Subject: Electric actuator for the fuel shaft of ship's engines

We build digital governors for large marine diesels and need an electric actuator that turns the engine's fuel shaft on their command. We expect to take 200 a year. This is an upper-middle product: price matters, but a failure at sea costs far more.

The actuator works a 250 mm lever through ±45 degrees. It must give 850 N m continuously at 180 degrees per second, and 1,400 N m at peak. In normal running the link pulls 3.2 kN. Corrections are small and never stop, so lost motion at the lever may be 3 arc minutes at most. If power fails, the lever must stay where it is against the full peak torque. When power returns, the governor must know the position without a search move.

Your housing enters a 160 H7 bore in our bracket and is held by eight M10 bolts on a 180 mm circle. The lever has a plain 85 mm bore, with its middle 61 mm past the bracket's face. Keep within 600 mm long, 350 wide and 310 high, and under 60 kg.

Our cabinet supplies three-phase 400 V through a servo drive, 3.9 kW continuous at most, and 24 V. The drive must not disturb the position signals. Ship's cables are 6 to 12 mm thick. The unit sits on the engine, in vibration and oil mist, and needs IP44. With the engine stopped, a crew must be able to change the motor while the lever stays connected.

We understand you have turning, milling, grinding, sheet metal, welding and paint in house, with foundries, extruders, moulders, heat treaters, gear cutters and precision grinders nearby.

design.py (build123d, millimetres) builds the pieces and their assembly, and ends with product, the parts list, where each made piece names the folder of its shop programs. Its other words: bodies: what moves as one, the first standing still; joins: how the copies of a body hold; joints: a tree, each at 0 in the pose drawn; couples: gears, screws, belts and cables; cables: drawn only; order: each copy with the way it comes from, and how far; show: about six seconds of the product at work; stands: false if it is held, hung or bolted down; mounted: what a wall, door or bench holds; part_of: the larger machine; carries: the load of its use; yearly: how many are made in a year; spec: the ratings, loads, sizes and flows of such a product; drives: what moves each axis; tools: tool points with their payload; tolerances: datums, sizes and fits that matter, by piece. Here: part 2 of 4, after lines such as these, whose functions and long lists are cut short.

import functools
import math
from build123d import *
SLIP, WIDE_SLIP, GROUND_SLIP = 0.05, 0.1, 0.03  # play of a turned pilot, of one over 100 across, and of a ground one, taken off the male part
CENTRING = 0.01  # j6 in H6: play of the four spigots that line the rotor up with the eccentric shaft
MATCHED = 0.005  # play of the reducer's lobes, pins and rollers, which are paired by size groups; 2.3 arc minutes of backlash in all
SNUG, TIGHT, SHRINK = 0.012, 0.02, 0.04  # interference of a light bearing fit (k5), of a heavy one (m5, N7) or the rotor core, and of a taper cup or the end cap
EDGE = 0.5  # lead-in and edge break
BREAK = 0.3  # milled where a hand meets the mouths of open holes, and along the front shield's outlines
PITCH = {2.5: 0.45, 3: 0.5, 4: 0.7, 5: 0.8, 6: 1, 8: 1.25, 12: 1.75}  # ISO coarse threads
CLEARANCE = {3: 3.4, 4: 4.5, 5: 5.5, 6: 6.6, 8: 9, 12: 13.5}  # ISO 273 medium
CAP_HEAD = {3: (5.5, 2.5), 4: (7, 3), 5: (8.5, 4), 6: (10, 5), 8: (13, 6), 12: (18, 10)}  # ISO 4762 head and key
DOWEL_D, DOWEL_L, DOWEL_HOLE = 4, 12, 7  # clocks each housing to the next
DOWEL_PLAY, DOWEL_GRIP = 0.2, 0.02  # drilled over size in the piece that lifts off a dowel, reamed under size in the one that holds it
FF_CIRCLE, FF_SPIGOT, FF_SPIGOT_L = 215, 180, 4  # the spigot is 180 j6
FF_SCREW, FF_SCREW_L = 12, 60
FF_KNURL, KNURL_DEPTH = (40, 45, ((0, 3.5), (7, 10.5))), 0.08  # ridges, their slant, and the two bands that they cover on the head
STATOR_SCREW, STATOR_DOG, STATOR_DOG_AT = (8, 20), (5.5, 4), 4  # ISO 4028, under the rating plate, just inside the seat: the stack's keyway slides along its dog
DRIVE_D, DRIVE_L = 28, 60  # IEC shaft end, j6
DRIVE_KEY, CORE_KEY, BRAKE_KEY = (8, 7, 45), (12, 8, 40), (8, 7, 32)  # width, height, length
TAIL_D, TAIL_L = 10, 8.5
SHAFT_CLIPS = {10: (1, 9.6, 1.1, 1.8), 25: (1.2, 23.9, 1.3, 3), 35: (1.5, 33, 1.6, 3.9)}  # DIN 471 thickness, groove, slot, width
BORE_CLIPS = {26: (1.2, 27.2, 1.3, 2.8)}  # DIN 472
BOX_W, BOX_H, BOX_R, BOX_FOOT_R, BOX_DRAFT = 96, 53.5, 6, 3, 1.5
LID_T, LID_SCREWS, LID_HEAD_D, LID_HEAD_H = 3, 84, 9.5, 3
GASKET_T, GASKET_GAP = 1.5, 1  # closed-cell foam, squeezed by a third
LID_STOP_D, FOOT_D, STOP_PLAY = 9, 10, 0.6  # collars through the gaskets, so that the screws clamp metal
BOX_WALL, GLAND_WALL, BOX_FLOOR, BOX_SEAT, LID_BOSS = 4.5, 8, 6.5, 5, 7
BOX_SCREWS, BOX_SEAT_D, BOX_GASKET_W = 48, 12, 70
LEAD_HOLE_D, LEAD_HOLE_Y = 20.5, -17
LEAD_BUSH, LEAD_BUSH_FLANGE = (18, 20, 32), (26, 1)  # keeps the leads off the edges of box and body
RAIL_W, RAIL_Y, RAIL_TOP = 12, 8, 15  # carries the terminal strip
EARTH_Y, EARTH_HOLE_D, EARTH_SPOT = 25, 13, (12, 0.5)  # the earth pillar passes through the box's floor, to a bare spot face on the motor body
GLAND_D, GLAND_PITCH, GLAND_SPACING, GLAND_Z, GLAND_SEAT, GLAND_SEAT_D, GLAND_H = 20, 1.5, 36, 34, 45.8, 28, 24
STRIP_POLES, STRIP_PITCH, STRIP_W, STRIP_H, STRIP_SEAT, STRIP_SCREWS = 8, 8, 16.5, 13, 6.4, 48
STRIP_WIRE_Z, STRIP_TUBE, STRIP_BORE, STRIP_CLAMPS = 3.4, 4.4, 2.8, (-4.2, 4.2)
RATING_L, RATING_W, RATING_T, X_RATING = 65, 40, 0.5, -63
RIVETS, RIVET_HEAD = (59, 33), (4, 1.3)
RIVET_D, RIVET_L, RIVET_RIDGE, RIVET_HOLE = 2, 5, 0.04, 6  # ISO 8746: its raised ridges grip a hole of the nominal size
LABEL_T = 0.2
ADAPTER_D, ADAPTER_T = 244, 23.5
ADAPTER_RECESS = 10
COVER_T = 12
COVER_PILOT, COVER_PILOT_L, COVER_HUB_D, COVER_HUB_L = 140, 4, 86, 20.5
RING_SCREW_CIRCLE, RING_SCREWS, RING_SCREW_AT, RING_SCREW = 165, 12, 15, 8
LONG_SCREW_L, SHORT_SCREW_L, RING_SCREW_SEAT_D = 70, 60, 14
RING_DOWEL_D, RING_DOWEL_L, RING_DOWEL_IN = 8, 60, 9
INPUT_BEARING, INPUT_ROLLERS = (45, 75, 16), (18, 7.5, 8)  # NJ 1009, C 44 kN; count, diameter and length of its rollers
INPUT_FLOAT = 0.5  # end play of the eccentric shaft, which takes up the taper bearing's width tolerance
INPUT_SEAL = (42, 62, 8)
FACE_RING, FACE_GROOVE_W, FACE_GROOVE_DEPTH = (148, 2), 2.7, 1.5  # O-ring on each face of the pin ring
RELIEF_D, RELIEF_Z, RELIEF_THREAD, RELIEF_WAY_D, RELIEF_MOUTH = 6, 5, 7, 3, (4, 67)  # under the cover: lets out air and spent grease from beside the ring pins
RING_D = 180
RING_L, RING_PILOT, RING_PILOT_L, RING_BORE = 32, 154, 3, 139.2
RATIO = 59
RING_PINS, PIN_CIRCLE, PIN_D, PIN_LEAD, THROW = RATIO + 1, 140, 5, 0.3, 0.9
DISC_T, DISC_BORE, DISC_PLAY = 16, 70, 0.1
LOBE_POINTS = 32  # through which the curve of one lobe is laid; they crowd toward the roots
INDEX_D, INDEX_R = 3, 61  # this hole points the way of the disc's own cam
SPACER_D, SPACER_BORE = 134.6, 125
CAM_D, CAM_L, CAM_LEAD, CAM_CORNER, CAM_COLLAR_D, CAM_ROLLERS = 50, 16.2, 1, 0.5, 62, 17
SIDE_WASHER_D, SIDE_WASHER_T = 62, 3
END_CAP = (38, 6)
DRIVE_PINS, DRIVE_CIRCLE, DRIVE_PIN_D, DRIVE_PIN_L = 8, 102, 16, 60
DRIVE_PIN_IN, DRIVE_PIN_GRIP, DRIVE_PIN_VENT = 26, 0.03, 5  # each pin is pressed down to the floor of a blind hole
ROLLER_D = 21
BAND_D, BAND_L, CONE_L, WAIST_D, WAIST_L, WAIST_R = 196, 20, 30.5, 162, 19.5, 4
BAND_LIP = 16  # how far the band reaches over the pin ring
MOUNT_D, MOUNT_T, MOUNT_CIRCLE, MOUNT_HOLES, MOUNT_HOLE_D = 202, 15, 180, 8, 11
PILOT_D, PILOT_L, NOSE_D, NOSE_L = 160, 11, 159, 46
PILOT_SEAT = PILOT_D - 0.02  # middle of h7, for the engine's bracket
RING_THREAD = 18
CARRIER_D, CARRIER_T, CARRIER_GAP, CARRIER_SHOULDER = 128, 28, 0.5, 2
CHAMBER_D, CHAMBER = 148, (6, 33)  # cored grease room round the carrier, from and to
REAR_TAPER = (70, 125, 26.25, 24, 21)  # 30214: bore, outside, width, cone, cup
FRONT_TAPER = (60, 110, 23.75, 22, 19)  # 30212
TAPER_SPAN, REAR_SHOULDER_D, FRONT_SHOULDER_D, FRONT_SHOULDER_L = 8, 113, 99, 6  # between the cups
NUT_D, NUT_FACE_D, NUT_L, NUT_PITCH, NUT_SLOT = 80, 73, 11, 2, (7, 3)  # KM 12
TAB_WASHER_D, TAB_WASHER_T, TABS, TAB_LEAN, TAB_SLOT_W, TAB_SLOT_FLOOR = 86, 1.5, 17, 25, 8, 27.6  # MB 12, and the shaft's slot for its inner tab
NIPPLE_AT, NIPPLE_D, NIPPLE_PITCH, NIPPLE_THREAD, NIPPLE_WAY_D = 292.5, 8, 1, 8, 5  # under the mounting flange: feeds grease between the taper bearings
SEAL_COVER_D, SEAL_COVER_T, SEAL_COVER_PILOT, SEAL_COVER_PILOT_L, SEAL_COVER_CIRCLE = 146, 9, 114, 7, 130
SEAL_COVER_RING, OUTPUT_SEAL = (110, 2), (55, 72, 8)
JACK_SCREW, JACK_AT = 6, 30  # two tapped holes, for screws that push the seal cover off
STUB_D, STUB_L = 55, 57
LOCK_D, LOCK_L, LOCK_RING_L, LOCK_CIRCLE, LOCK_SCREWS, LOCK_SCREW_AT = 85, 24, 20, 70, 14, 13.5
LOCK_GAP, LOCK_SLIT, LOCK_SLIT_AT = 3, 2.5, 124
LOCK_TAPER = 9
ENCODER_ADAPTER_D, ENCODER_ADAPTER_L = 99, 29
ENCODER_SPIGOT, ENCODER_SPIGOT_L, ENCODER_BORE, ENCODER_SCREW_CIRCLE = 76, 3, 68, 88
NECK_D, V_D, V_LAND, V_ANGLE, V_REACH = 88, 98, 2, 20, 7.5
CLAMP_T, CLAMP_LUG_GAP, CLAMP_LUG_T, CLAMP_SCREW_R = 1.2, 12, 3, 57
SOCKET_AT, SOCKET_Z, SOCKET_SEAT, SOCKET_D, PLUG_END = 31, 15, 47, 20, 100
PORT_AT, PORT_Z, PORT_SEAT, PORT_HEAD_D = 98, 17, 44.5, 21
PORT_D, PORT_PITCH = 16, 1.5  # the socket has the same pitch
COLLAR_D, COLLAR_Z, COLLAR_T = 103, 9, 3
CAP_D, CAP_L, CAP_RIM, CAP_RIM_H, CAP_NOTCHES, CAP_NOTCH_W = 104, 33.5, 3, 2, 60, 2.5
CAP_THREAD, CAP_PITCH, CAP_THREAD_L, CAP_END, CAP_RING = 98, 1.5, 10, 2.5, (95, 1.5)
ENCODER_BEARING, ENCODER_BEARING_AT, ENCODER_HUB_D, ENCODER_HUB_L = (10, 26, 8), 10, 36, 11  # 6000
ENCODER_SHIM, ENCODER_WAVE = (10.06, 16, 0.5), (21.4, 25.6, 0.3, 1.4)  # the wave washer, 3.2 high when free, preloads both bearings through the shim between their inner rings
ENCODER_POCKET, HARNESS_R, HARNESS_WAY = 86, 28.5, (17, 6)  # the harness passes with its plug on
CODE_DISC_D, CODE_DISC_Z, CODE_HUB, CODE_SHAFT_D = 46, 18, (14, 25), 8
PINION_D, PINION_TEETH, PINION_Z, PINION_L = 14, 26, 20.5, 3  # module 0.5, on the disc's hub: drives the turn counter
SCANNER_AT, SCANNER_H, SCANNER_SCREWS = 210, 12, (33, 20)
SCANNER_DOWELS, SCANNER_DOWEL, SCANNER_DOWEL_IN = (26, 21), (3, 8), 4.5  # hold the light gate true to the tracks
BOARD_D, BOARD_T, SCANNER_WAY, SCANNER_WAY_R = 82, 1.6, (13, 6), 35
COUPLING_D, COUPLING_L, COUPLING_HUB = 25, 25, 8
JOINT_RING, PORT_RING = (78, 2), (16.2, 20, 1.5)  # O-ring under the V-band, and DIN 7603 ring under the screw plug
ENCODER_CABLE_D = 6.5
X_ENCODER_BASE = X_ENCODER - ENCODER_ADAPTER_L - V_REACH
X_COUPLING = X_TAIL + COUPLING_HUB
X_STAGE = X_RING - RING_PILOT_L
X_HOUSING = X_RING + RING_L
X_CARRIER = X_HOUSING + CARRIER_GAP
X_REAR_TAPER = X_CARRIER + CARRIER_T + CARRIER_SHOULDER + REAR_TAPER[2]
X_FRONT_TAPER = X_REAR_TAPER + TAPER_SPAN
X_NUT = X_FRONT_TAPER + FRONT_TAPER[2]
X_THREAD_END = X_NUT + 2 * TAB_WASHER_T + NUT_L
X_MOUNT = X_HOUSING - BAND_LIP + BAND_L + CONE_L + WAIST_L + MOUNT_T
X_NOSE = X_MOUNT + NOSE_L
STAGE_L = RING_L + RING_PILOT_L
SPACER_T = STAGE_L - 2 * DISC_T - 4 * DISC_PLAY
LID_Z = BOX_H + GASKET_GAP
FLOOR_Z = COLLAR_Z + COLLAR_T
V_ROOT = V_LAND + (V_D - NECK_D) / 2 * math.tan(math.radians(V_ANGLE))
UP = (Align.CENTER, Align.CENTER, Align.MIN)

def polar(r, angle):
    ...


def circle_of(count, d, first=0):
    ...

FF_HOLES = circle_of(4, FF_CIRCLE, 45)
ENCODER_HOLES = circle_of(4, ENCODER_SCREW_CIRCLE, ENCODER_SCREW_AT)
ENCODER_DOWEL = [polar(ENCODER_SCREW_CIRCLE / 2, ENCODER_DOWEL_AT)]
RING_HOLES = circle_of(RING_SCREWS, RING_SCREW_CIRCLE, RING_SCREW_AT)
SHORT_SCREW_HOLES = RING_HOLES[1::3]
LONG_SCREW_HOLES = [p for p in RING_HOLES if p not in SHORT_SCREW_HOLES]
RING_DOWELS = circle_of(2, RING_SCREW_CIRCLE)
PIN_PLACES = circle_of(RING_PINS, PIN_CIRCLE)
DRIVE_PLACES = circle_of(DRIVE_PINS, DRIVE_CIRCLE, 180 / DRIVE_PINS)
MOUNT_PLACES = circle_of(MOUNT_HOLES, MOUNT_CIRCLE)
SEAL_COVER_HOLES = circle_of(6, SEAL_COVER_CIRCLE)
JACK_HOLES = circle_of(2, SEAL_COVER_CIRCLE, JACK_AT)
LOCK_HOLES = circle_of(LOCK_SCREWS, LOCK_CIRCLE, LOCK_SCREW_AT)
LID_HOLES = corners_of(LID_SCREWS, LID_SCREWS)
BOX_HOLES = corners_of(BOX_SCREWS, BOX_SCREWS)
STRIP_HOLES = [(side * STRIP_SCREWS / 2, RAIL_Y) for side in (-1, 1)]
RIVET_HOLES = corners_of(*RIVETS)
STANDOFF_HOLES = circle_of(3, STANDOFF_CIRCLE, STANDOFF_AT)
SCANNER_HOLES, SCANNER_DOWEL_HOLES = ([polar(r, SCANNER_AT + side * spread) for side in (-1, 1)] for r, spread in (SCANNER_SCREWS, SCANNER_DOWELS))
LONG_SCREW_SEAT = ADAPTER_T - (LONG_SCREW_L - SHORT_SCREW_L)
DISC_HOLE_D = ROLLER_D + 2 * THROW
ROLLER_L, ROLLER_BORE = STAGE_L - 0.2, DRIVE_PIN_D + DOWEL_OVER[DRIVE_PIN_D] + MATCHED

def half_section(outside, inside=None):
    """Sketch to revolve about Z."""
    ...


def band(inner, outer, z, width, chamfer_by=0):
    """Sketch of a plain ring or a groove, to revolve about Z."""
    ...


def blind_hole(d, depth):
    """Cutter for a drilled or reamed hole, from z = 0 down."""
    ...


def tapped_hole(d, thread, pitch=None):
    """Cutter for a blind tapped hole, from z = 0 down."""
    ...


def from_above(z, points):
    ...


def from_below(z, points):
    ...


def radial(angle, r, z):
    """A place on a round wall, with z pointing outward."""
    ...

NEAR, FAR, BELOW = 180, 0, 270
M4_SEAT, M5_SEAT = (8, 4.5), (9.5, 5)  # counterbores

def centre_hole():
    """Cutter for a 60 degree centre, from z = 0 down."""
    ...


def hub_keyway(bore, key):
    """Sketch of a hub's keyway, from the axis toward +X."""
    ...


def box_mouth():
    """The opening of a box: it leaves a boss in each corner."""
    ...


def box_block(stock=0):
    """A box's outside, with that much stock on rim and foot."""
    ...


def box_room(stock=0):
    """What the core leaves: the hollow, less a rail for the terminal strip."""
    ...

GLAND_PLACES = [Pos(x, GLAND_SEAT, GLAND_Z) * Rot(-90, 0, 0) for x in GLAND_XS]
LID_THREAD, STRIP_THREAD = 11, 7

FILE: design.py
def make_terminal_box():
    with BuildPart() as box:
        add(box_block())
        add(box_room(), mode=Mode.SUBTRACT)
        with Locations(*from_above(BOX_H, LID_HOLES)):
            Cylinder(LID_STOP_D / 2, GASKET_GAP, align=UP)
        with Locations(*from_below(0, BOX_HOLES)):
            Cylinder(FOOT_D / 2, GASKET_GAP, align=UP)
        with Locations(*from_above(LID_Z, LID_HOLES)):
            add(tapped_hole(5, LID_THREAD), mode=Mode.SUBTRACT)
        with Locations(*from_above(BOX_FLOOR, BOX_HOLES)):
            CounterBoreHole(CLEARANCE[5] / 2, BOX_SEAT_D / 2, BOX_FLOOR - BOX_SEAT)
        with Locations((0, LEAD_HOLE_Y)):
            Hole(LEAD_HOLE_D / 2)
        with Locations(*from_above(RAIL_TOP, STRIP_HOLES)):
            add(tapped_hole(2.5, STRIP_THREAD), mode=Mode.SUBTRACT)
        with Locations((0, EARTH_Y)):
            Hole(EARTH_HOLE_D / 2)
        with Locations(*GLAND_PLACES):
            Cylinder(GLAND_SEAT_D / 2, BOX_W / 2 - GLAND_SEAT, align=UP, mode=Mode.SUBTRACT)
            Hole(GLAND_D / 2, GLAND_WALL + 2)
    return box.part


def lid_outline(hole=CLEARANCE[5]):
    with BuildSketch() as outline:
        RectangleRounded(BOX_W, BOX_W, BOX_R)
        with Locations(*LID_HOLES):
            Circle(hole / 2, mode=Mode.SUBTRACT)
    return outline.sketch


def make_box_lid():
    with BuildPart() as lid:
        extrude(lid_outline(), LID_T)
    return lid.part


def make_lid_gasket():
    with BuildPart() as gasket:
        extrude(lid_outline(LID_STOP_D + STOP_PLAY), GASKET_T)
        extrude(box_mouth(), GASKET_T, mode=Mode.SUBTRACT)
    return gasket.part


def make_box_gasket():
    with BuildPart() as gasket:
        with BuildSketch():
            RectangleRounded(BOX_GASKET_W, BOX_GASKET_W, 4)
            with Locations(*BOX_HOLES):
                Circle((FOOT_D + STOP_PLAY) / 2, mode=Mode.SUBTRACT)
            with Locations((0, LEAD_HOLE_Y)):
                Circle(LEAD_HOLE_D / 2, mode=Mode.SUBTRACT)
            with Locations((0, EARTH_Y)):
                Circle(EARTH_HOLE_D / 2, mode=Mode.SUBTRACT)
        extrude(amount=GASKET_T)
    return gasket.part


def make_lead_bush():
    (bore, d, length), (flange, thick) = LEAD_BUSH, LEAD_BUSH_FLANGE
    with BuildPart() as bush:
        revolve(half_section([(d, thick - length, 0.3), (d, 0), (flange, 0), (flange, thick)], [(bore, thick - length, 0.3), (bore, thick, EDGE)]), Axis.Z)
    return bush.part


def strip_clamps(z):
    return from_above(z, [(0, y) for y in STRIP_CLAMPS])


def make_strip_housing():
    with BuildPart() as housing:
        Box(STRIP_POLES * STRIP_PITCH - 3, 5.1, 2.5, align=UP)
        with GridLocations(STRIP_PITCH, 1, STRIP_POLES, 1):
            Box(STRIP_PITCH - 1, STRIP_W, STRIP_SEAT, align=UP)
            with Locations(*strip_clamps(0)):
                Cylinder(3.05, STRIP_H, align=UP)
            with Locations(Pos(0, 0, STRIP_WIRE_Z) * Rot(90, 0, 0)):
                Cylinder(STRIP_TUBE / 2 + 0.03, STRIP_W + 1, mode=Mode.SUBTRACT)
            for z, r in ((STRIP_WIRE_Z, 1.75), (STRIP_WIRE_Z + STRIP_TUBE / 2, 2.25)):
                with Locations(*strip_clamps(z)):
                    Cylinder(r, STRIP_H, align=UP, mode=Mode.SUBTRACT)
        with GridLocations(STRIP_PITCH, 1, STRIP_POLES - 1, 1):
            Hole(1.35)
    return housing.part


def make_strip_tubes():
    with BuildPart() as tubes:
        with GridLocations(STRIP_PITCH, 1, STRIP_POLES, 1):
            with Locations(Pos(0, 0, STRIP_WIRE_Z) * Rot(90, 0, 0)):
                Cylinder(STRIP_TUBE / 2, STRIP_W - 4)
                Cylinder(STRIP_BORE / 2, STRIP_W, mode=Mode.SUBTRACT)
            with Locations(*strip_clamps(STRIP_WIRE_Z)):
                Cylinder(1.28, STRIP_H, align=UP, mode=Mode.SUBTRACT)
    return tubes.part


def make_strip_clamp_screws():
    tip, top = STRIP_WIRE_Z + STRIP_BORE / 2, STRIP_H - 1.5
    with BuildPart() as screws:
        with GridLocations(STRIP_PITCH, 1, STRIP_POLES, 1):
            with Locations(*strip_clamps(tip)):
                Cylinder(1.25, top - tip, align=UP)
            with Locations(*strip_clamps(top)):
                Cylinder(2, 1.75, align=(Align.CENTER, Align.CENTER, Align.MAX))
                Box(5, 0.8, 1.8, mode=Mode.SUBTRACT)
    return screws.part


RING_TAG, RING_BARREL, RING_SLEEVE_AT = (5.3, 9.5, 0.8), 4, 7.3  # M5 ring terminal


def make_ring_terminal():
    hole, d, thick = RING_TAG
    with BuildPart() as terminal:
        with BuildSketch():
            Circle(d / 2)
            Rectangle(RING_SLEEVE_AT - 0.2, 0.85 * RING_BARREL, align=(Align.MIN, Align.CENTER))
            Circle(hole / 2, mode=Mode.SUBTRACT)
        extrude(amount=thick)
        with BuildSketch(Plane.YZ.offset(RING_SLEEVE_AT - 0.8)):
            with Locations((0, RING_BARREL / 2)):
                Circle(RING_BARREL / 2)
                Circle(RING_BARREL / 2 - thick, mode=Mode.SUBTRACT)
        extrude(amount=4.8)
    return terminal.part


def make_ring_sleeve():
    with BuildPart() as sleeve:
        with BuildSketch(Plane.YZ.offset(RING_SLEEVE_AT)):
            with Locations((0, RING_BARREL / 2)):
                Circle(2.45)
                Circle(RING_BARREL / 2 + 0.03, mode=Mode.SUBTRACT)
        extrude(amount=10.5)
        fillet(sleeve.edges().filter_by(GeomType.CIRCLE).group_by(Axis.X)[-1].sort_by(SortBy.RADIUS)[-1], 0.2)
    return sleeve.part


def hexagon(across, z, height):
    """A hexagon with its corners turned off at both ends."""
    with BuildPart() as nut:
        with BuildSketch(Plane.XY.offset(z)):
            RegularPolygon(across / 2, 6, major_radius=False)
        extrude(amount=height)
        corner = across * 1.16
        revolve(half_section([(across - 0.1, z), (corner, z + across / 20), (corner, z + height - across / 20), (across - 0.1, z + height)]), Axis.Z, mode=Mode.INTERSECT)
    return nut.part


def make_gland():
    with BuildPart() as gland:
        revolve(half_section([(GLAND_D, -7, 0.7), (GLAND_D, 8), (23, 8), (23, GLAND_H, 3)]), Axis.Z)
        add(hexagon(24, 0, 5.8))
        add(hexagon(24, 7, 9))
        Hole(6.5)
    return gland.part


def make_gland_seal():
    with BuildPart() as seal:
        revolve(band(ENCODER_CABLE_D - 0.3, 13, 8, GLAND_H - 10), Axis.Z)
    return seal.part


def make_gland_blank():
    """Closes a gland until the ship's cable takes its place."""
    with BuildPart() as blank:
        revolve(half_section([(8, 2, 1), (8, GLAND_H - 2), (11, GLAND_H - 2), (11, GLAND_H + 1, EDGE)]), Axis.Z)
    return blank.part


def make_rating_plate():
    with BuildPart() as plate:
        with BuildSketch():
            RectangleRounded(RATING_L, RATING_W, 1.5)
            with Locations(*RIVET_HOLES):
                Circle(RIVET_D / 2 + 0.1, mode=Mode.SUBTRACT)
        extrude(amount=RATING_T)
    return plate.part


def make_drive_rivet():
    rim, crown = (RIVET_HEAD[0] / 2, 0), (0, RIVET_HEAD[1])
    with BuildPart() as rivet:
        with BuildSketch(Plane.XZ):
            with BuildLine():
                Polyline(rim, (RIVET_D / 2, 0), (RIVET_D / 2, -RIVET_L), (0, -RIVET_L), crown)
                TangentArc(crown, rim, tangent=(1, 0))
            make_face()
        revolve(axis=Axis.Z)
        with BuildSketch():
            with PolarLocations(0.35 * RIVET_D + RIVET_RIDGE, 6):
                Circle(0.15 * RIVET_D)
        extrude(amount=1 - RIVET_L)
    return rivet.part


def make_warranty_seal():
    with BuildPart() as label:
        with BuildSketch():
            RectangleRounded(14, 43, 2)
        extrude(amount=LABEL_T)
    return label.part


def make_wrapped_label(d, width, arc):
    with BuildPart() as label:
        revolve(band(d, d + 2 * LABEL_T, 0, width), Axis.Z, arc)
    return label.part


# ---------------------------------------------------------------- reducer

ADAPTER_PLATE = ([(ADAPTER_D, 0, 1), (ADAPTER_D, ADAPTER_T, 1)],
                 [(FF_SPIGOT, 0, EDGE), (FF_SPIGOT, ADAPTER_RECESS), (COVER_PILOT, ADAPTER_RECESS, EDGE), (COVER_PILOT, ADAPTER_T, EDGE)])
ADAPTER_DOWEL_HOLE = 8


def make_adapter_plate():
    with BuildPart() as plate:
        revolve(half_section(*ADAPTER_PLATE), Axis.Z)
        with Locations(*FF_HOLES):
            Hole(CLEARANCE[FF_SCREW] / 2)
        with Locations(*from_below(0, LONG_SCREW_HOLES)):
            CounterBoreHole(CLEARANCE[RING_SCREW] / 2, RING_SCREW_SEAT_D / 2, LONG_SCREW_SEAT)
        with Locations(*SHORT_SCREW_HOLES):  # clear the heads of the reducer's own screws
            Hole(RING_SCREW_SEAT_D / 2)
        with Locations(*from_above(ADAPTER_T, RING_DOWELS)):
            add(blind_hole(RING_DOWEL_D + DOWEL_PLAY, ADAPTER_DOWEL_HOLE), mode=Mode.SUBTRACT)
    return plate.part


INPUT_SEAT, RING_SPIGOT, RING_SEAT = INPUT_BEARING[1] - TIGHT, RING_PILOT - CENTRING, RING_D - CENTRING
COVER_FLOOR = COVER_T - RING_PILOT_L
COVER_SHOULDER = COVER_FLOOR - SIDE_WASHER_T - INPUT_BEARING[2]
COVER_SEAL_SEAT = INPUT_SEAL[2] + 0.5 - COVER_HUB_L
INPUT_COVER = ([(COVER_HUB_D, -COVER_HUB_L, 1), (COVER_HUB_D, -COVER_PILOT_L), (COVER_PILOT - CENTRING, -COVER_PILOT_L, EDGE), (COVER_PILOT - CENTRING, 0), (RING_D, 0, EDGE), (RING_D, COVER_T, EDGE)],
               [(INPUT_SEAL[1], -COVER_HUB_L, EDGE), (INPUT_SEAL[1], COVER_SEAL_SEAT), (INPUT_SEAL[1] - 4, COVER_SEAL_SEAT), (INPUT_SEAL[1] - 4, COVER_SHOULDER),
                (INPUT_SEAT, COVER_SHOULDER), (INPUT_SEAT, COVER_FLOOR, EDGE), (RING_PILOT, COVER_FLOOR), (RING_PILOT, COVER_T)])
FACE_GROOVE, JOINT_GROOVE = ((sum(ring) - FACE_GROOVE_W, sum(ring) + FACE_GROOVE_W) for ring in (FACE_RING, JOINT_RING))
RELIEF_AT = BELOW + 180 / RING_PINS
RELIEF_PLACE, RELIEF_WAY_L, RELIEF_MOUTH_L = radial(RELIEF_AT, RING_D / 2, RELIEF_Z), RING_D / 2 - RELIEF_MOUTH[1], COVER_FLOOR - RELIEF_Z + RELIEF_WAY_D


def make_input_cover():
    with BuildPart() as cover:
        revolve(half_section(*INPUT_COVER), Axis.Z)
        revolve(band(*FACE_GROOVE, COVER_FLOOR - FACE_GROOVE_DEPTH, FACE_GROOVE_DEPTH), Axis.Z, mode=Mode.SUBTRACT)
        with Locations(*RING_HOLES):
            Hole(CLEARANCE[RING_SCREW] / 2)
        with Locations(*RING_DOWELS):
            Hole((RING_DOWEL_D + DOWEL_PLAY) / 2)
        with Locations(RELIEF_PLACE):
            add([tapped_hole(RELIEF_D, RELIEF_THREAD), blind_hole(RELIEF_WAY_D, RELIEF_WAY_L)], mode=Mode.SUBTRACT)
        with Locations((*polar(RELIEF_MOUTH[1], RELIEF_AT), COVER_FLOOR)):
            add(blind_hole(RELIEF_MOUTH[0], RELIEF_MOUTH_L), mode=Mode.SUBTRACT)
    return cover.part


def make_relief_valve():
    with BuildPart() as valve:
        revolve(half_section([(RELIEF_D, -5, EDGE), (RELIEF_D, 0), (5, 0), (5, 9, 1)]), Axis.Z)
        add(hexagon(7, 0, 5))
        with Locations(*from_below(-5, [(0, 0)])):
            Hole(RELIEF_WAY_D / 2, 9)
    return valve.part


PIN_RING = ([(RING_SPIGOT, -RING_PILOT_L, EDGE), (RING_SPIGOT, 0), (RING_SEAT, 0, EDGE), (RING_SEAT, RING_L, 1)], [(RING_BORE, -RING_PILOT_L), (RING_BORE, RING_L)])


def make_pin_ring():
    """The pin grooves are jig-ground outside the shop, like the lobes, within PIN_POSITION of their places about the spigots' axis."""
    with BuildPart() as ring:
        revolve(half_section(*PIN_RING), Axis.Z)
        revolve(band(*FACE_GROOVE, RING_L - FACE_GROOVE_DEPTH, FACE_GROOVE_DEPTH), Axis.Z, mode=Mode.SUBTRACT)
        with Locations(*from_below(-RING_PILOT_L, PIN_PLACES)):
            CounterSinkHole(PIN_D / 2, PIN_D / 2 + PIN_LEAD, counter_sink_angle=90)
        with Locations(*RING_HOLES):
            Hole(CLEARANCE[RING_SCREW] / 2)
        with Locations(*RING_DOWELS):
            Hole((RING_DOWEL_D + DOWEL_PLAY) / 2)
    return ring.part


def lobe_point(part, stock=0):
    """The disc's outline, that many lobes on from the root on +X: the path of a pin's centre, less the pin."""
    t = 2 * math.pi * part / RATIO
    big, small = complex(math.cos(t), math.sin(t)), complex(math.cos(RING_PINS * t), math.sin(RING_PINS * t))
    normal = PIN_CIRCLE / 2 * big - THROW * RING_PINS * small
    point = PIN_CIRCLE / 2 * big - THROW * small - (PIN_D / 2 + MATCHED - stock) * normal / abs(normal)
    return point.real, point.imag


CREST_D = 2 * math.hypot(*lobe_point(0.5))


def make_cycloid_disc():
    """The lobes are true cycloids, jig-ground after hardening; about 13 pins bear, at 1400 MPa under half the rated torque. The crests are chamfered on the face that leads in."""
    parts = [math.sin(math.pi / 2 * n / LOBE_POINTS) ** 2 for n in range(1, LOBE_POINTS)]
    with BuildLine() as lobe:
        ThreePointArc(lobe_point(-parts[0]), lobe_point(0), lobe_point(parts[0]))
        Spline(*[lobe_point(part) for part in parts])
    with BuildPart() as disc:
        with BuildSketch():
            make_face([edge.rotate(Axis.Z, 360 * k / RATIO) for k in range(RATIO) for edge in lobe.edges()])
        extrude(amount=DISC_T)
        revolve(half_section([(CREST_D + 2, 0), (CREST_D + 2, DISC_T, 1 + EDGE)]), Axis.Z, mode=Mode.INTERSECT)
        for holes, d in (([(0, 0)], DISC_BORE), (DRIVE_PLACES, DISC_HOLE_D)):
            with Locations(*from_above(DISC_T, holes), *from_below(0, holes)):
                CounterSinkHole(d / 2, d / 2 + EDGE, counter_sink_angle=90)
        with Locations((INDEX_R, 0)):
            Hole(INDEX_D / 2)
    return disc.part


def ring_section(bore, d, length, edge):
    return [(d, 0, edge), (d, length, edge)], [(bore, 0, edge), (bore, length, edge)]


DISC_SPACER = ring_section(SPACER_BORE, SPACER_D, SPACER_T, 0.3)
SIDE_WASHER = ring_section(INPUT_BEARING[0] + WIDE_SLIP, SIDE_WASHER_D, SIDE_WASHER_T, EDGE)
OUTPUT_ROLLER = ring_section(ROLLER_BORE, ROLLER_D - MATCHED, ROLLER_L, EDGE)


def make_disc_spacer():
    with BuildPart() as spacer:
        revolve(half_section(*DISC_SPACER), Axis.Z)
    return spacer.part


def make_side_washer():
    with BuildPart() as washer:
        revolve(half_section(*SIDE_WASHER), Axis.Z)
    return washer.part


def make_output_roller():
    with BuildPart() as roller:
        revolve(half_section(*OUTPUT_ROLLER), Axis.Z)
    return roller.part


QUILL_REAR, QUILL_FRONT = ADAPTER_T - COVER_HUB_L - 1 - X_STAGE, STAGE_L + SIDE_WASHER_T + INPUT_BEARING[2]
QUILL_D, QUILL_STEP = INPUT_BEARING[0] + TIGHT, -SIDE_WASHER_T - INPUT_BEARING[2] - 1
QUILL_BORE = DRIVE_D + TIGHT  # G6, for the motor's 28 j6; it is put together with anti-fretting paste
ECCENTRIC_SHAFT = ([(INPUT_SEAL[0], QUILL_REAR, 1), (INPUT_SEAL[0], QUILL_STEP - 1), (QUILL_D, QUILL_STEP + 1), (QUILL_D, CAM_L), (CAM_COLLAR_D, CAM_L, EDGE), (CAM_COLLAR_D, STAGE_L - CAM_L, EDGE), (QUILL_D, STAGE_L - CAM_L), (QUILL_D, QUILL_FRONT, 1)],
                   [(QUILL_BORE, QUILL_REAR, 1), (QUILL_BORE, QUILL_FRONT - END_CAP[1] - 1), (END_CAP[0], QUILL_FRONT - END_CAP[1] - 1, EDGE), (END_CAP[0], QUILL_FRONT, EDGE)])
CAM = [(CAM_D - 2 * EDGE, 0), (CAM_D, CAM_LEAD), (CAM_D, CAM_L)]
CAM_PLACES = [Pos(THROW, 0, 0), Pos(-THROW, 0, STAGE_L) * Rot(180, 0, 0)]


def make_eccentric_shaft():
    with BuildPart() as cam:
        revolve(half_section(CAM, [(END_CAP[0], 0), (END_CAP[0], CAM_L)]), Axis.Z)
    with BuildPart() as shaft:
        revolve(half_section(*ECCENTRIC_SHAFT), Axis.Z)
        with Locations(*CAM_PLACES):
            add(cam.part)
        corners = [(QUILL_D, 0), (CAM_D, CAM_L), (CAM_D, STAGE_L - CAM_L), (QUILL_D, STAGE_L)]
        fillet(shaft.edges().filter_by(GeomType.CIRCLE).filter_by(lambda e: any(math.dist((2 * e.radius, e.arc_center.Z), c) < 0.01 for c in corners)), CAM_CORNER)
        extrude(hub_keyway(DRIVE_D, DRIVE_KEY), QUILL_FRONT, both=True, mode=Mode.SUBTRACT)
    return shaft.part


def make_roller_cage():
    """C 73 kN against 12.7 kN from half the rated torque: 340 million turns, 6300 hours at 15 rpm of the output."""
    middle, roller = (CAM_D + DISC_BORE) / 2, (DISC_BORE - CAM_D) / 2
    with BuildPart() as cage:
        revolve(band(middle - 5, middle + 2, DISC_PLAY, DISC_T), Axis.Z)
        with Locations(*from_above(CAM_L / 2, circle_of(CAM_ROLLERS, middle))):
            Cylinder((roller - MATCHED / 2) / 2, DISC_T - 2)
    return cage.part


def on_housing(x):
    return x - X_HOUSING


REAR_CUP_SEAT, FRONT_CUP_SEAT = REAR_TAPER[1] - SHRINK, FRONT_TAPER[1] - SHRINK
HOUSING_WAIST = BAND_L - BAND_LIP + CONE_L
HOUSING_COVER_SEAT = on_housing(X_NOSE) - SEAL_COVER_T

OUTPUT_HOUSING = ([(BAND_D, -BAND_LIP, 3), (BAND_D, BAND_L - BAND_LIP), (WAIST_D, HOUSING_WAIST), (WAIST_D, HOUSING_WAIST + WAIST_L), (MOUNT_D, HOUSING_WAIST + WAIST_L, 1), (MOUNT_D, on_housing(X_MOUNT), 1),
                   (PILOT_SEAT, on_housing(X_MOUNT)), (PILOT_SEAT, on_housing(X_MOUNT) + PILOT_L), (NOSE_D, on_housing(X_MOUNT) + PILOT_L + 1), (NOSE_D, on_housing(X_NOSE), 1.5)],
                  [(RING_D, -BAND_LIP, EDGE), (RING_D, 0), (CARRIER_D + 2, 0, EDGE), (CARRIER_D + 2, on_housing(X_REAR_TAPER) - REAR_TAPER[4] - 2), (REAR_CUP_SEAT, on_housing(X_REAR_TAPER) - REAR_TAPER[4]),
                   (REAR_CUP_SEAT, on_housing(X_REAR_TAPER)), (REAR_SHOULDER_D, on_housing(X_REAR_TAPER)), (REAR_SHOULDER_D, on_housing(X_FRONT_TAPER) - FRONT_SHOULDER_L), (FRONT_SHOULDER_D, on_housing(X_FRONT_TAPER) - FRONT_SHOULDER_L),
                   (FRONT_SHOULDER_D, on_housing(X_FRONT_TAPER)), (FRONT_CUP_SEAT, on_housing(X_FRONT_TAPER)), (FRONT_CUP_SEAT, on_housing(X_FRONT_TAPER) + FRONT_TAPER[4]),
                   (SEAL_COVER_PILOT, on_housing(X_FRONT_TAPER) + FRONT_TAPER[4] + 3), (SEAL_COVER_PILOT, HOUSING_COVER_SEAT, 1), (SEAL_COVER_D + 0.5, HOUSING_COVER_SEAT), (SEAL_COVER_D + 0.5, on_housing(X_NOSE), EDGE)])
SEAL_COVER_THREAD = 10
NIPPLE_PLACE, NIPPLE_WAY_L = radial(NIPPLE_AT, MOUNT_D / 2, on_housing(X_REAR_TAPER) + TAPER_SPAN / 2), (MOUNT_D - FRONT_SHOULDER_D) / 2 + 1


def housing_chamber():
    """Section of the cored room; its sides are drafted, and run on into the bore."""
    (start, end), foot = CHAMBER, CARRIER_D / 2 - 8
    with BuildSketch(Plane.XZ) as chamber:
        Polygon((foot, start), (CHAMBER_D / 2, start + 1), (CHAMBER_D / 2, end - 1), (foot, end), align=None)
        fillet(chamber.vertices().group_by(Axis.X)[-1], 4)
    return chamber.sketch


def make_output_housing():
    with BuildPart() as housing:
        revolve(half_section(*OUTPUT_HOUSING), Axis.Z)
        fillet(housing.edges().filter_by(GeomType.CIRCLE).filter_by_position(Axis.Z, HOUSING_WAIST - 0.1, HOUSING_WAIST + 0.1), WAIST_R)
        revolve(housing_chamber(), Axis.Z, mode=Mode.SUBTRACT)
        with Locations(NIPPLE_PLACE):
            add([tapped_hole(NIPPLE_D, NIPPLE_THREAD, NIPPLE_PITCH), blind_hole(NIPPLE_WAY_D, NIPPLE_WAY_L)], mode=Mode.SUBTRACT)
        with Locations(*from_below(0, RING_HOLES)):
            add(tapped_hole(RING_SCREW, RING_THREAD), mode=Mode.SUBTRACT)
        with Locations(*from_below(0, RING_DOWELS)):
            add(blind_hole(RING_DOWEL_D - DOWEL_GRIP, RING_DOWEL_IN + 1), mode=Mode.SUBTRACT)
        with Locations(*from_above(on_housing(X_MOUNT), MOUNT_PLACES), *from_below(on_housing(X_MOUNT) - MOUNT_T, MOUNT_PLACES)):
            CounterSinkHole(MOUNT_HOLE_D / 2, MOUNT_HOLE_D / 2 + BREAK, MOUNT_T, 90)
        with Locations(*from_above(HOUSING_COVER_SEAT, SEAL_COVER_HOLES)):
            add(tapped_hole(5, SEAL_COVER_THREAD), mode=Mode.SUBTRACT)
    return housing.part


NIPPLE_TIP, NIPPLE_AF, NIPPLE_BODY, NIPPLE_HEAD = 5.5, 9, 3, (6.5, 7.5)  # DIN 71412 A


def make_grease_nipple():
    (bead, high), foot = NIPPLE_HEAD, NIPPLE_BODY
    with BuildPart() as nipple:
        revolve(half_section([(NIPPLE_D, -NIPPLE_TIP, 0.6), (NIPPLE_D, 0), (6, 0), (6, foot), (4.9, foot + 1.4), (4.9, foot + 2.8), (bead, foot + 3.8), (bead, foot + 4.9), (3.2, foot + high)]), Axis.Z)
        with BuildSketch():
            RegularPolygon(NIPPLE_AF / 2, 6, major_radius=False, rotation=30)
        extrude(amount=foot)
        with Locations((0, 0, foot + high)):
            Cylinder(1, 1, mode=Mode.SUBTRACT)
            with Locations((0, 0, -0.9)):
                Sphere(0.9)  # the ball that closes it
        with Locations(*from_below(-NIPPLE_TIP, [(0, 0)])):
            Hole(1.25, NIPPLE_TIP + foot)
    return nipple.part


def on_carrier(x):
    return x - X_CARRIER


CARRIER_POCKET = on_carrier(X_STAGE + QUILL_FRONT + INPUT_FLOAT)
CARRIER_HOLLOW, CARRIER_DRILLED = (54, 52), (40, 100)  # diameter and depth of the shaft's two hollows
NUT_RELIEF_W = 4
OUTPUT_SHAFT = ([(CARRIER_D, 0, EDGE), (CARRIER_D, CARRIER_T, 1), (REAR_TAPER[0] + 12, CARRIER_T), (REAR_TAPER[0] + 12, CARRIER_T + CARRIER_SHOULDER, EDGE), (REAR_TAPER[0] + TIGHT, CARRIER_T + CARRIER_SHOULDER),
                 (REAR_TAPER[0] + TIGHT, on_carrier(X_REAR_TAPER)), (REAR_TAPER[0] - 4, on_carrier(X_REAR_TAPER) + 3), (REAR_TAPER[0] - 4, on_carrier(X_FRONT_TAPER) - 4), (FRONT_TAPER[0] + TIGHT, on_carrier(X_FRONT_TAPER) - 1),
                 (FRONT_TAPER[0] + TIGHT, on_carrier(X_NUT) - NUT_RELIEF_W), (FRONT_TAPER[0], on_carrier(X_NUT)), (FRONT_TAPER[0], on_carrier(X_THREAD_END), 1.5), (STUB_D, on_carrier(X_THREAD_END)), (STUB_D, on_carrier(X_NOSE) + STUB_L, 1)],
                [(INPUT_SEAT, 0, EDGE), (INPUT_SEAT, CARRIER_POCKET), (INPUT_BEARING[1] - 10, CARRIER_POCKET), (INPUT_BEARING[1] - 10, CARRIER_POCKET + 1.5), (CARRIER_HOLLOW[0], CARRIER_POCKET + 1.5),
                 CARRIER_HOLLOW, (CARRIER_DRILLED[0], CARRIER_HOLLOW[1] + 7), CARRIER_DRILLED, (0, CARRIER_DRILLED[1]), (0, on_carrier(X_NOSE) + STUB_L)])
NUT_RELIEF = (FRONT_TAPER[0] - 3, on_carrier(X_NUT) - NUT_RELIEF_W, NUT_RELIEF_W)


def make_output_shaft():
    with BuildPart() as shaft:
        revolve(half_section(*OUTPUT_SHAFT), Axis.Z)
        revolve(band(NUT_RELIEF[0], NUT_D, *NUT_RELIEF[1:]), Axis.Z, mode=Mode.SUBTRACT)
        with Locations(*from_below(0, DRIVE_PLACES)):
            CounterBoreHole(DRIVE_PIN_VENT / 2, (DRIVE_PIN_D - DRIVE_PIN_GRIP) / 2, DRIVE_PIN_IN)
        with BuildSketch(Plane(radial(0, TAB_SLOT_FLOOR, on_carrier((X_NUT + X_THREAD_END) / 2)))):
            SlotCenterToCenter(X_THREAD_END - X_NUT, TAB_SLOT_W)
        extrude(amount=TAB_SLOT_W, mode=Mode.SUBTRACT)
        with Locations((0, 0, on_carrier(X_NOSE) + STUB_L)):
            add(centre_hole(), mode=Mode.SUBTRACT)
    return shaft.part


SEAL_COVER = ([(SEAL_COVER_PILOT - WIDE_SLIP, -SEAL_COVER_PILOT_L, EDGE), (SEAL_COVER_PILOT - WIDE_SLIP, 0), (SEAL_COVER_D, 0, EDGE), (SEAL_COVER_D, SEAL_COVER_T, EDGE)],
              [(NUT_D + 16, -SEAL_COVER_PILOT_L, EDGE), (NUT_D + 16, -2), (OUTPUT_SEAL[1] - 8, -2), (OUTPUT_SEAL[1] - 8, SEAL_COVER_T - OUTPUT_SEAL[2] - 0.5), (OUTPUT_SEAL[1], SEAL_COVER_T - OUTPUT_SEAL[2] - 0.5),
               (OUTPUT_SEAL[1], SEAL_COVER_T, EDGE)])
SEAL_COVER_GROOVE = (SEAL_COVER_PILOT - 3.2, -4.8, 2.7)


def make_seal_cover():
    with BuildPart() as cover:
        revolve(half_section(*SEAL_COVER), Axis.Z)
        revolve(band(SEAL_COVER_GROOVE[0], SEAL_COVER_D, *SEAL_COVER_GROOVE[1:]), Axis.Z, mode=Mode.SUBTRACT)
        with Locations(*from_above(SEAL_COVER_T, SEAL_COVER_HOLES)):
            CounterBoreHole(CLEARANCE[5] / 2, M5_SEAT[0] / 2, M5_SEAT[1])
            CounterSinkHole(M5_SEAT[0] / 2, M5_SEAT[0] / 2 + BREAK, M5_SEAT[1], 90)
        with Locations(*JACK_HOLES):
            Hole(JACK_SCREW / 2)
    return cover.part


def make_bearing_nut():
    with BuildPart() as nut:
        revolve(half_section([(NUT_FACE_D, 0), (NUT_D, 2), (NUT_D, NUT_L, EDGE)], [(FRONT_TAPER[0], 0, 1), (FRONT_TAPER[0], NUT_L, 1)]), Axis.Z)
        with PolarLocations(NUT_D / 2, 4):
            Box(2 * NUT_SLOT[1], NUT_SLOT[0], 2 * NUT_L, mode=Mode.SUBTRACT)
    return nut.part


def make_tab_washer():
    """Its inner tab lies in the shaft's slot; the outer tab on +X is bent into a slot of the nut once that is set."""
    t, rim, floor, wide = TAB_WASHER_T, NUT_FACE_D / 2, NUT_D / 2 - NUT_SLOT[1] + 0.1, NUT_SLOT[0] - 0.4
    reach = TAB_WASHER_D / 2 - rim
    rise = reach * math.tan(math.radians(TAB_LEAN))
    tabs = []
    for outer in ([(rim, 0), (rim + reach, rise), (rim + reach, rise + t), (rim, t)], [(floor + t, 0), (floor + t, reach), (floor, reach), (floor, t)]):
        with BuildPart() as tab:
            with BuildSketch(Plane.XZ):
                Polygon((rim - t, 0), *outer, (rim - t, t), align=None)
            extrude(amount=wide / 2, both=True)
        tabs.append(tab.part)
    with BuildPart() as washer:
        revolve(band(FRONT_TAPER[0] + 0.3, NUT_FACE_D, 0, t), Axis.Z)
        with Locations((TAB_SLOT_FLOOR + 0.15, 0)):
            Box(TAB_SLOT_W / 2, TAB_SLOT_W - 0.3, t, align=(Align.MIN, Align.CENTER, Align.MIN))
        add([tabs[k == 0].rotate(Axis.Z, 360 * k / TABS) for k in range(TABS)])
    return washer.part


LOCK_WEDGE_L = (LOCK_L - 3) / 2


def lock_wedge(z):
    """Inside and outside diameter of the locking assembly's wedge rings, z from its middle."""
    half = 2 * (4.3 + abs(z) * math.tan(math.radians(LOCK_TAPER)))
    return LOCK_CIRCLE - half, LOCK_CIRCLE + half


def make_lock_ring(outer):
    """The slit ring that the wedges press on the shaft, or into the lever's bore."""
    end = LOCK_RING_L / 2
    cone = [(lock_wedge(z)[outer], z) for z in (-end, 0, end)]
    with BuildPart() as ring:
        revolve(half_section([(LOCK_D, -end, 0.3), (LOCK_D, end, 0.3)], cone) if outer else half_section(cone, [(STUB_D, -end, 0.3), (STUB_D, end, 0.3)]), Axis.Z)
        Box(LOCK_D, LOCK_SLIT, LOCK_L, align=(Align.MIN, Align.CENTER, Align.CENTER), mode=Mode.SUBTRACT)
    return ring.part


def make_lock_wedge(front):
    ends = (LOCK_L / 2 - LOCK_WEDGE_L, LOCK_L / 2) if front else (-LOCK_L / 2, LOCK_WEDGE_L - LOCK_L / 2)
    with BuildPart() as wedge:
        revolve(half_section(*[[(lock_wedge(z)[side], z) for z in ends] for side in (1, 0)]), Axis.Z)
        with Locations(*LOCK_HOLES):
            Hole(4.2 if front else 4, LOCK_L)
    return wedge.part


# ---------------------------------------------------------------- encoder

V_JOINT = ENCODER_ADAPTER_L + V_REACH
ENCODER_ADAPTER = ([(ENCODER_SPIGOT - SLIP, -ENCODER_SPIGOT_L, EDGE), (ENCODER_SPIGOT - SLIP, 0), (ENCODER_ADAPTER_D, 0, EDGE), (ENCODER_ADAPTER_D, ENCODER_ADAPTER_L), (V_D, ENCODER_ADAPTER_L), (V_D, V_JOINT)],
                   [(ENCODER_BORE, -ENCODER_SPIGOT_L, EDGE), (ENCODER_BORE, V_JOINT, EDGE)])
ADAPTER_NECK = [(V_D, ENCODER_ADAPTER_L), (NECK_D, ENCODER_ADAPTER_L), (NECK_D, V_JOINT - V_ROOT), (V_D, V_JOINT - V_LAND)]
PORTS = [(SOCKET_AT, SOCKET_Z, SOCKET_SEAT, SOCKET_D, 26), (PORT_AT, PORT_Z, PORT_SEAT, PORT_D, PORT_HEAD_D + 1)]  # angle, z, seat, thread, spot face
ENCODER_THREAD = 12


def make_encoder_adapter():
    with BuildPart() as adapter:
        revolve(half_section(*ENCODER_ADAPTER), Axis.Z)
        revolve(half_section(ADAPTER_NECK[:2], ADAPTER_NECK[:1:-1]), Axis.Z, mode=Mode.SUBTRACT)
        revolve(band(*JOINT_GROOVE, V_JOINT - FACE_GROOVE_DEPTH, FACE_GROOVE_DEPTH), Axis.Z, mode=Mode.SUBTRACT)
        with Locations(*from_below(0, ENCODER_HOLES)):
            add(tapped_hole(4, ENCODER_THREAD), mode=Mode.SUBTRACT)
        with Locations(*from_below(0, ENCODER_DOWEL)):
            add(blind_hole(DOWEL_D - DOWEL_GRIP, DOWEL_HOLE), mode=Mode.SUBTRACT)
        for angle, z, seat, thread, face in PORTS:
            with Locations(radial(angle, seat, z)):
                Cylinder(face / 2, ENCODER_ADAPTER_D / 2 + 1 - seat, align=UP, mode=Mode.SUBTRACT)
                Hole(thread / 2, seat / 2)
    return adapter.part


BASE_END = FLOOR_Z + CAP_THREAD_L
BEARINGS_FRONT = ENCODER_BEARING_AT - 2 * ENCODER_BEARING[2] - ENCODER_SHIM[2]
ENCODER_CLIP_AT = BEARINGS_FRONT - ENCODER_WAVE[3]
ENCODER_BASE = ([(ENCODER_HUB_D, -ENCODER_HUB_L, EDGE), (ENCODER_HUB_D, -ENCODER_SPIGOT_L), (ENCODER_BORE - SLIP, -ENCODER_SPIGOT_L, EDGE), (ENCODER_BORE - SLIP, 0), (V_D, 0), (V_D, COLLAR_Z),
                 (COLLAR_D, COLLAR_Z, EDGE), (COLLAR_D, FLOOR_Z), (CAP_THREAD, FLOOR_Z), (CAP_THREAD, BASE_END, 1)],
                [(ENCODER_BEARING[1], -ENCODER_HUB_L, EDGE), (ENCODER_BEARING[1], ENCODER_BEARING_AT), (ENCODER_BEARING[1] - 5, ENCODER_BEARING_AT), (ENCODER_BEARING[1] - 5, FLOOR_Z),
                 (ENCODER_POCKET, FLOOR_Z), (ENCODER_POCKET, BASE_END, EDGE)])
BASE_NECK = [(V_D, V_LAND), (NECK_D, V_ROOT), (NECK_D, COLLAR_Z), (V_D, COLLAR_Z)]
CAP_SEAL_D = CAP_THREAD + 0.4
CAP_RING_GROOVE = (CAP_SEAL_D - 2.6, FLOOR_Z, 2.2)  # squeezes the ring 13 per cent; also the thread's run-out
BASE_THREAD = 8


def make_encoder_base():
    with BuildPart() as base:
        revolve(half_section(*ENCODER_BASE), Axis.Z)
        revolve(half_section(BASE_NECK[:2], BASE_NECK[:1:-1]), Axis.Z, mode=Mode.SUBTRACT)
        revolve(band(CAP_RING_GROOVE[0], CAP_D, *CAP_RING_GROOVE[1:]), Axis.Z, mode=Mode.SUBTRACT)
        _, groove, slot, _ = BORE_CLIPS[ENCODER_BEARING[1]]
        revolve(band(0, groove, ENCODER_CLIP_AT - slot, slot), Axis.Z, mode=Mode.SUBTRACT)
        with Locations(*from_above(FLOOR_Z, STANDOFF_HOLES + SCANNER_HOLES)):
            add(tapped_hole(3, BASE_THREAD), mode=Mode.SUBTRACT)
        with Locations(*from_above(FLOOR_Z, SCANNER_DOWEL_HOLES)):
            add(blind_hole(SCANNER_DOWEL[0] - DOWEL_GRIP, SCANNER_DOWEL_IN + 1), mode=Mode.SUBTRACT)
        with BuildSketch(Plane.XY.offset(FLOOR_Z)):
            with Locations((0, HARNESS_R)):
                SlotOverall(*HARNESS_WAY)
        extrude(amount=-FLOOR_Z - ENCODER_SPIGOT_L, mode=Mode.SUBTRACT)
    return base.part


ENCODER_SHAFT_END = X_ENCODER_BASE - (X_COUPLING - COUPLING_L + COUPLING_HUB)
ENCODER_JOURNAL, CODE_SEAT = TAIL_D + SNUG / 3, CODE_SHAFT_D + SNUG
ENCODER_SHAFT = [(ENCODER_JOURNAL, ENCODER_SHAFT_END, EDGE), (ENCODER_JOURNAL, ENCODER_BEARING_AT), (TAIL_D + 3, ENCODER_BEARING_AT, 0.3), (TAIL_D + 3, CODE_HUB[0], 0.3), (CODE_SEAT, CODE_HUB[0]), (CODE_SEAT, CODE_HUB[1], EDGE)]
ENCODER_SHAFT_GROOVE = (SHAFT_CLIPS[TAIL_D][1], BEARINGS_FRONT - SHAFT_CLIPS[TAIL_D][2], SHAFT_CLIPS[TAIL_D][2])


def make_encoder_shaft():
    with BuildPart() as shaft:
        revolve(half_section(ENCODER_SHAFT), Axis.Z)
        revolve(band(ENCODER_SHAFT_GROOVE[0], 2 * TAIL_D, *ENCODER_SHAFT_GROOVE[1:]), Axis.Z, mode=Mode.SUBTRACT)
    return shaft.part


CAP_FLOOR = CAP_L - CAP_RIM_H - CAP_END
CAP_SEAL_LAND, CAP_THREAD_END, CAP_RELIEF_END = 2.5, 12, 15
ENCODER_CAP = ([(CAP_D, 0, EDGE), (CAP_D, CAP_L, EDGE), (CAP_D - 2 * CAP_RIM, CAP_L), (CAP_D - 2 * CAP_RIM, CAP_L - CAP_RIM_H), (0, CAP_L - CAP_RIM_H)],
               [(CAP_SEAL_D, 0, EDGE), (CAP_SEAL_D, CAP_SEAL_LAND), (CAP_THREAD, CAP_SEAL_LAND + 0.2), (CAP_THREAD, CAP_RELIEF_END), (CAP_THREAD - CAP_PITCH, CAP_RELIEF_END), (CAP_THREAD - CAP_PITCH, CAP_FLOOR), (0, CAP_FLOOR)])


def make_encoder_cap():
    with BuildPart() as cap:
        revolve(half_section(*ENCODER_CAP), Axis.Z)
        with BuildSketch(Plane.XY.offset(CAP_L)):  # the notched rim is the grip that unscrews the cap
            with PolarLocations(CAP_D / 2 - CAP_RIM / 2, CAP_NOTCHES):
                Rectangle(2 * CAP_RIM, CAP_NOTCH_W)
        extrude(amount=-CAP_RIM_H, mode=Mode.SUBTRACT)
    return cap.part


def make_code_disc():
    """The kit's maker centres the glass on its hub, whose pinion drives the turn counter."""
    hub = PINION_D - 2.4
    with BuildPart() as disc:
        revolve(band(CODE_SHAFT_D, hub, CODE_HUB[0], CODE_HUB[1] - CODE_HUB[0], 0.3), Axis.Z)
        revolve(band(hub, CODE_DISC_D, CODE_DISC_Z, 1), Axis.Z)
        with BuildSketch(Plane.XY.offset(PINION_Z)):
            with PolarLocations((hub + PINION_D) / 4 - 0.1, PINION_TEETH):
                Trapezoid(1.1, (PINION_D - hub) / 2 + 0.2, 75, rotation=-90)
        extrude(amount=PINION_L)
    return disc.part


def make_scanner():
    """Light gate that straddles the code disc, and the case of the geared turn counter, which closes round the pinion that its first wheel meshes with."""
    top = FLOOR_Z + SCANNER_H
    with BuildPart() as scanner:
        revolve(band(CODE_DISC_D - 20, ENCODER_POCKET - 10, FLOOR_Z, SCANNER_H).rotate(Axis.Z, SCANNER_AT - 30), Axis.Z, 60)
        with BuildSketch(Plane.XY.offset(top)):
            SlotCenterPoint(polar(PINION_D / 2 + 2, SCANNER_AT), (0, 0), PINION_D + 7)
            Circle(PINION_D / 2 + 0.3, mode=Mode.SUBTRACT)
        extrude(amount=-PINION_L - 1)
        revolve(band(0, CODE_DISC_D + 2, CODE_DISC_Z - 0.5, 2), Axis.Z, mode=Mode.SUBTRACT)
        with Locations(*from_above(top, SCANNER_HOLES)):
            CounterBoreHole(CLEARANCE[3] / 2, 3, SCANNER_H - 6)
        with Locations(*from_below(FLOOR_Z, SCANNER_DOWEL_HOLES)):
            Hole((SCANNER_DOWEL[0] + CENTRING) / 2, SCANNER_DOWEL_IN)
    return scanner.part


def make_encoder_board():
    with BuildPart() as board:
        with BuildSketch():
            Circle(BOARD_D / 2)
            with Locations(*STANDOFF_HOLES):
                Circle(1.6, mode=Mode.SUBTRACT)
            with Locations((0, HARNESS_R)):
                SlotOverall(*HARNESS_WAY, mode=Mode.SUBTRACT)
            with Locations(polar(SCANNER_WAY_R, SCANNER_AT)):
                SlotOverall(*SCANNER_WAY, rotation=SCANNER_AT + 90, mode=Mode.SUBTRACT)
        extrude(amount=BOARD_T)
    return board.part


def make_standoff(d, length, stud, across):
    pitch = PITCH[d]
    with BuildPart() as standoff:
        Cylinder(0.59 * across, length, align=UP)
        chamfer(standoff.edges().filter_by(GeomType.CIRCLE), 0.08 * across)
        with BuildSketch():
            RegularPolygon(across / 2, 6, major_radius=False, rotation=30)
        extrude(amount=length, mode=Mode.INTERSECT)
        with Locations((0, 0, length)):
            Hole(d / 2, 2 * d)
        neck = d - 1.3 * pitch
        revolve(half_section([(d, -stud, 0.6 * pitch), (d, -1.5 * pitch), (neck, -1.5 * pitch), (neck, 0)]), Axis.Z)
    return standoff.part


def make_v_band():
    """Band clamp, with its two lugs about +X."""
    slope = math.tan(math.radians(V_ANGLE))
    leg, crown = NECK_D + 2, V_D + 0.8
    half = lambda d, more=0: V_LAND + (V_D - d) / 2 * slope + more
    with BuildPart() as clamp:
        revolve(half_section([(leg, -half(leg, CLAMP_T)), (crown + 2 * CLAMP_T, -half(crown, CLAMP_T)), (crown + 2 * CLAMP_T, half(crown, CLAMP_T)), (leg, half(leg, CLAMP_T))],
                             [(leg, -half(leg)), (crown, -half(crown)), (crown, half(crown)), (leg, half(leg))]), Axis.Z)
        Box(V_D, CLAMP_LUG_GAP, V_D, align=(Align.MIN, Align.CENTER, Align.CENTER), mode=Mode.SUBTRACT)
        for y in (-CLAMP_LUG_GAP / 2, CLAMP_LUG_GAP / 2 + CLAMP_LUG_T):
            with BuildSketch(Plane.XZ.offset(-y)):
                with Locations((CLAMP_SCREW_R, 0)):
                    Circle(5.5)
                    Rectangle(CLAMP_SCREW_R - crown / 2, 11, align=(Align.MAX, Align.CENTER))
                    Circle(CLEARANCE[5] / 2, mode=Mode.SUBTRACT)
            extrude(amount=CLAMP_LUG_T)
    return clamp.part


SOCKET_COLLAR, SOCKET_L, M23 = 3, 16, 23


def make_m23_socket():
    with BuildPart() as socket:
        revolve(half_section([(SOCKET_D, -10, 0.7), (SOCKET_D, 0), (25, 0), (25, SOCKET_COLLAR), (M23, SOCKET_COLLAR), (M23, SOCKET_L, EDGE)], [(14, -10), (14, -4), (0, -4), (0, 6), (18, 6), (18, SOCKET_L)]), Axis.Z)
    return socket.part


def make_m23_plug():
    """Knurled coupling nut, shell with spanner flats, and cable nut; z from the socket's seat."""
    end = PLUG_END - SOCKET_SEAT
    with BuildPart() as plug:
        revolve(half_section([(27, 6, EDGE), (27, 21, EDGE), (26, 21), (26, end - 12, 1), (18, end - 12), (18, end - 7)], [(M23, 6), (M23, SOCKET_L), (17.8, SOCKET_L), (17.8, 7), (0, 7), (0, end - 7)]), Axis.Z)
        add(hexagon(19, end - 8, 8), rotation=(0, 0, 15))
        with BuildSketch(Plane.XY.offset(8)):
            with PolarLocations(13.5, 30):
                Rectangle(0.6, 0.6, rotation=45)
        extrude(amount=13, mode=Mode.SUBTRACT)
        with BuildSketch(Plane.XY.offset(23)):
            with PolarLocations(14, 6, 15):
                Rectangle(4, 14)
        extrude(amount=end - 35, mode=Mode.SUBTRACT)
        with Locations((0, 0, end)):
            CounterBoreHole(ENCODER_CABLE_D / 2 + 0.1, 5.5, 3, 20)
    return plug.part


def make_screw_plug():
    with BuildPart() as plug:
        revolve(half_section([(PORT_D, -12, 1), (PORT_D, 0), (PORT_HEAD_D, 0), (PORT_HEAD_D, 3, EDGE)]), Axis.Z)
        with BuildSketch(Plane.XY.offset(3)):
            RegularPolygon(4, 6, major_radius=False)
        extrude(amount=-7.5, mode=Mode.SUBTRACT)
    return plug.part


# ---------------------------------------------------------------- standard parts

@functools.cache
def make_cap_screw(d, length):
    head, key = CAP_HEAD[d]
    with BuildPart() as screw:
        revolve(half_section([(d, -length, min(0.12 * d, 0.6)), (d, 0), (head, 0), (head, d, 0.1 * d)]), Axis.Z)
        with BuildSketch(Plane.XY.offset(d)):
            RegularPolygon(key / 2, 6, major_radius=False)
        extrude(amount=-0.55 * d, mode=Mode.SUBTRACT)
    return screw.part


def make_knurled_screw(d, length, ridges, slant, bands):
    """A cap screw with a rounded top and bands of knurl round its head."""
    head, key = CAP_HEAD[d]
    with BuildPart() as screw:
        revolve(half_section([(d, -length, 0.1 * d), (d, 0), (head, 0), (head, d)]), Axis.Z)
        fillet(screw.edges().group_by(Axis.Z)[-1], 0.12 * d)
        for low, high in bands:
            with BuildSketch(Plane.XY.offset(low), mode=Mode.PRIVATE) as star:
                Polygon(*[polar(head / 2 - KNURL_DEPTH * (k % 2) - 0.02, 180 * k / ridges) for k in range(2 * ridges)], align=None)
            twist = math.degrees((high - low) * math.tan(math.radians(slant)) / (head / 2))
            revolve(band(0, head + 1, low, high - low), Axis.Z, mode=Mode.SUBTRACT)
            add(Solid.extrude_linear_with_rotation(star.sketch.face(), (0, 0, low), (0, 0, high - low), twist) if slant else Solid.extrude(star.sketch.face(), (0, 0, high - low)))
        with BuildSketch(Plane.XY.offset(d)):
            RegularPolygon(key / 2, 6, major_radius=False)
        extrude(amount=-0.55 * d, mode=Mode.SUBTRACT)
    return screw.part


def make_dog_screw():
    (d, length), (dog, tip) = STATOR_SCREW, STATOR_DOG
    with BuildPart() as screw:
        revolve(half_section([(dog, -length, 0.3), (dog, tip - length), (d, tip - length, 0.6), (d, 0, 0.6)]), Axis.Z)
        with BuildSketch():
            RegularPolygon(d / 4, 6, major_radius=False)
        extrude(amount=-5, mode=Mode.SUBTRACT)
    return screw.part


def make_slotted_screw(d, length, head, high):
    with BuildPart() as screw:
        revolve(half_section([(d, -length, 0.12 * d), (d, 0), (head, 0), (head, high)]), Axis.Z)
        fillet(screw.edges().group_by(Axis.Z)[-1], 0.4 * high)
        with Locations((0, 0, high)):
            Box(head, 0.24 * d, 0.9 * high, mode=Mode.SUBTRACT)
    return screw.part


def make_nut(d, across, high):
    with BuildPart() as nut:
        add(hexagon(across, 0, high))
        Hole(d / 2)
    return nut.part


def make_insert_nut(d, across, high, collar):
    with BuildPart() as nut:
        add(hexagon(across, 0, high))
        revolve(half_section([(1.5 * d, high / 2), (1.5 * d, high + collar, 0.11 * d)]), Axis.Z)
        Hole(d / 2)
    return nut.part
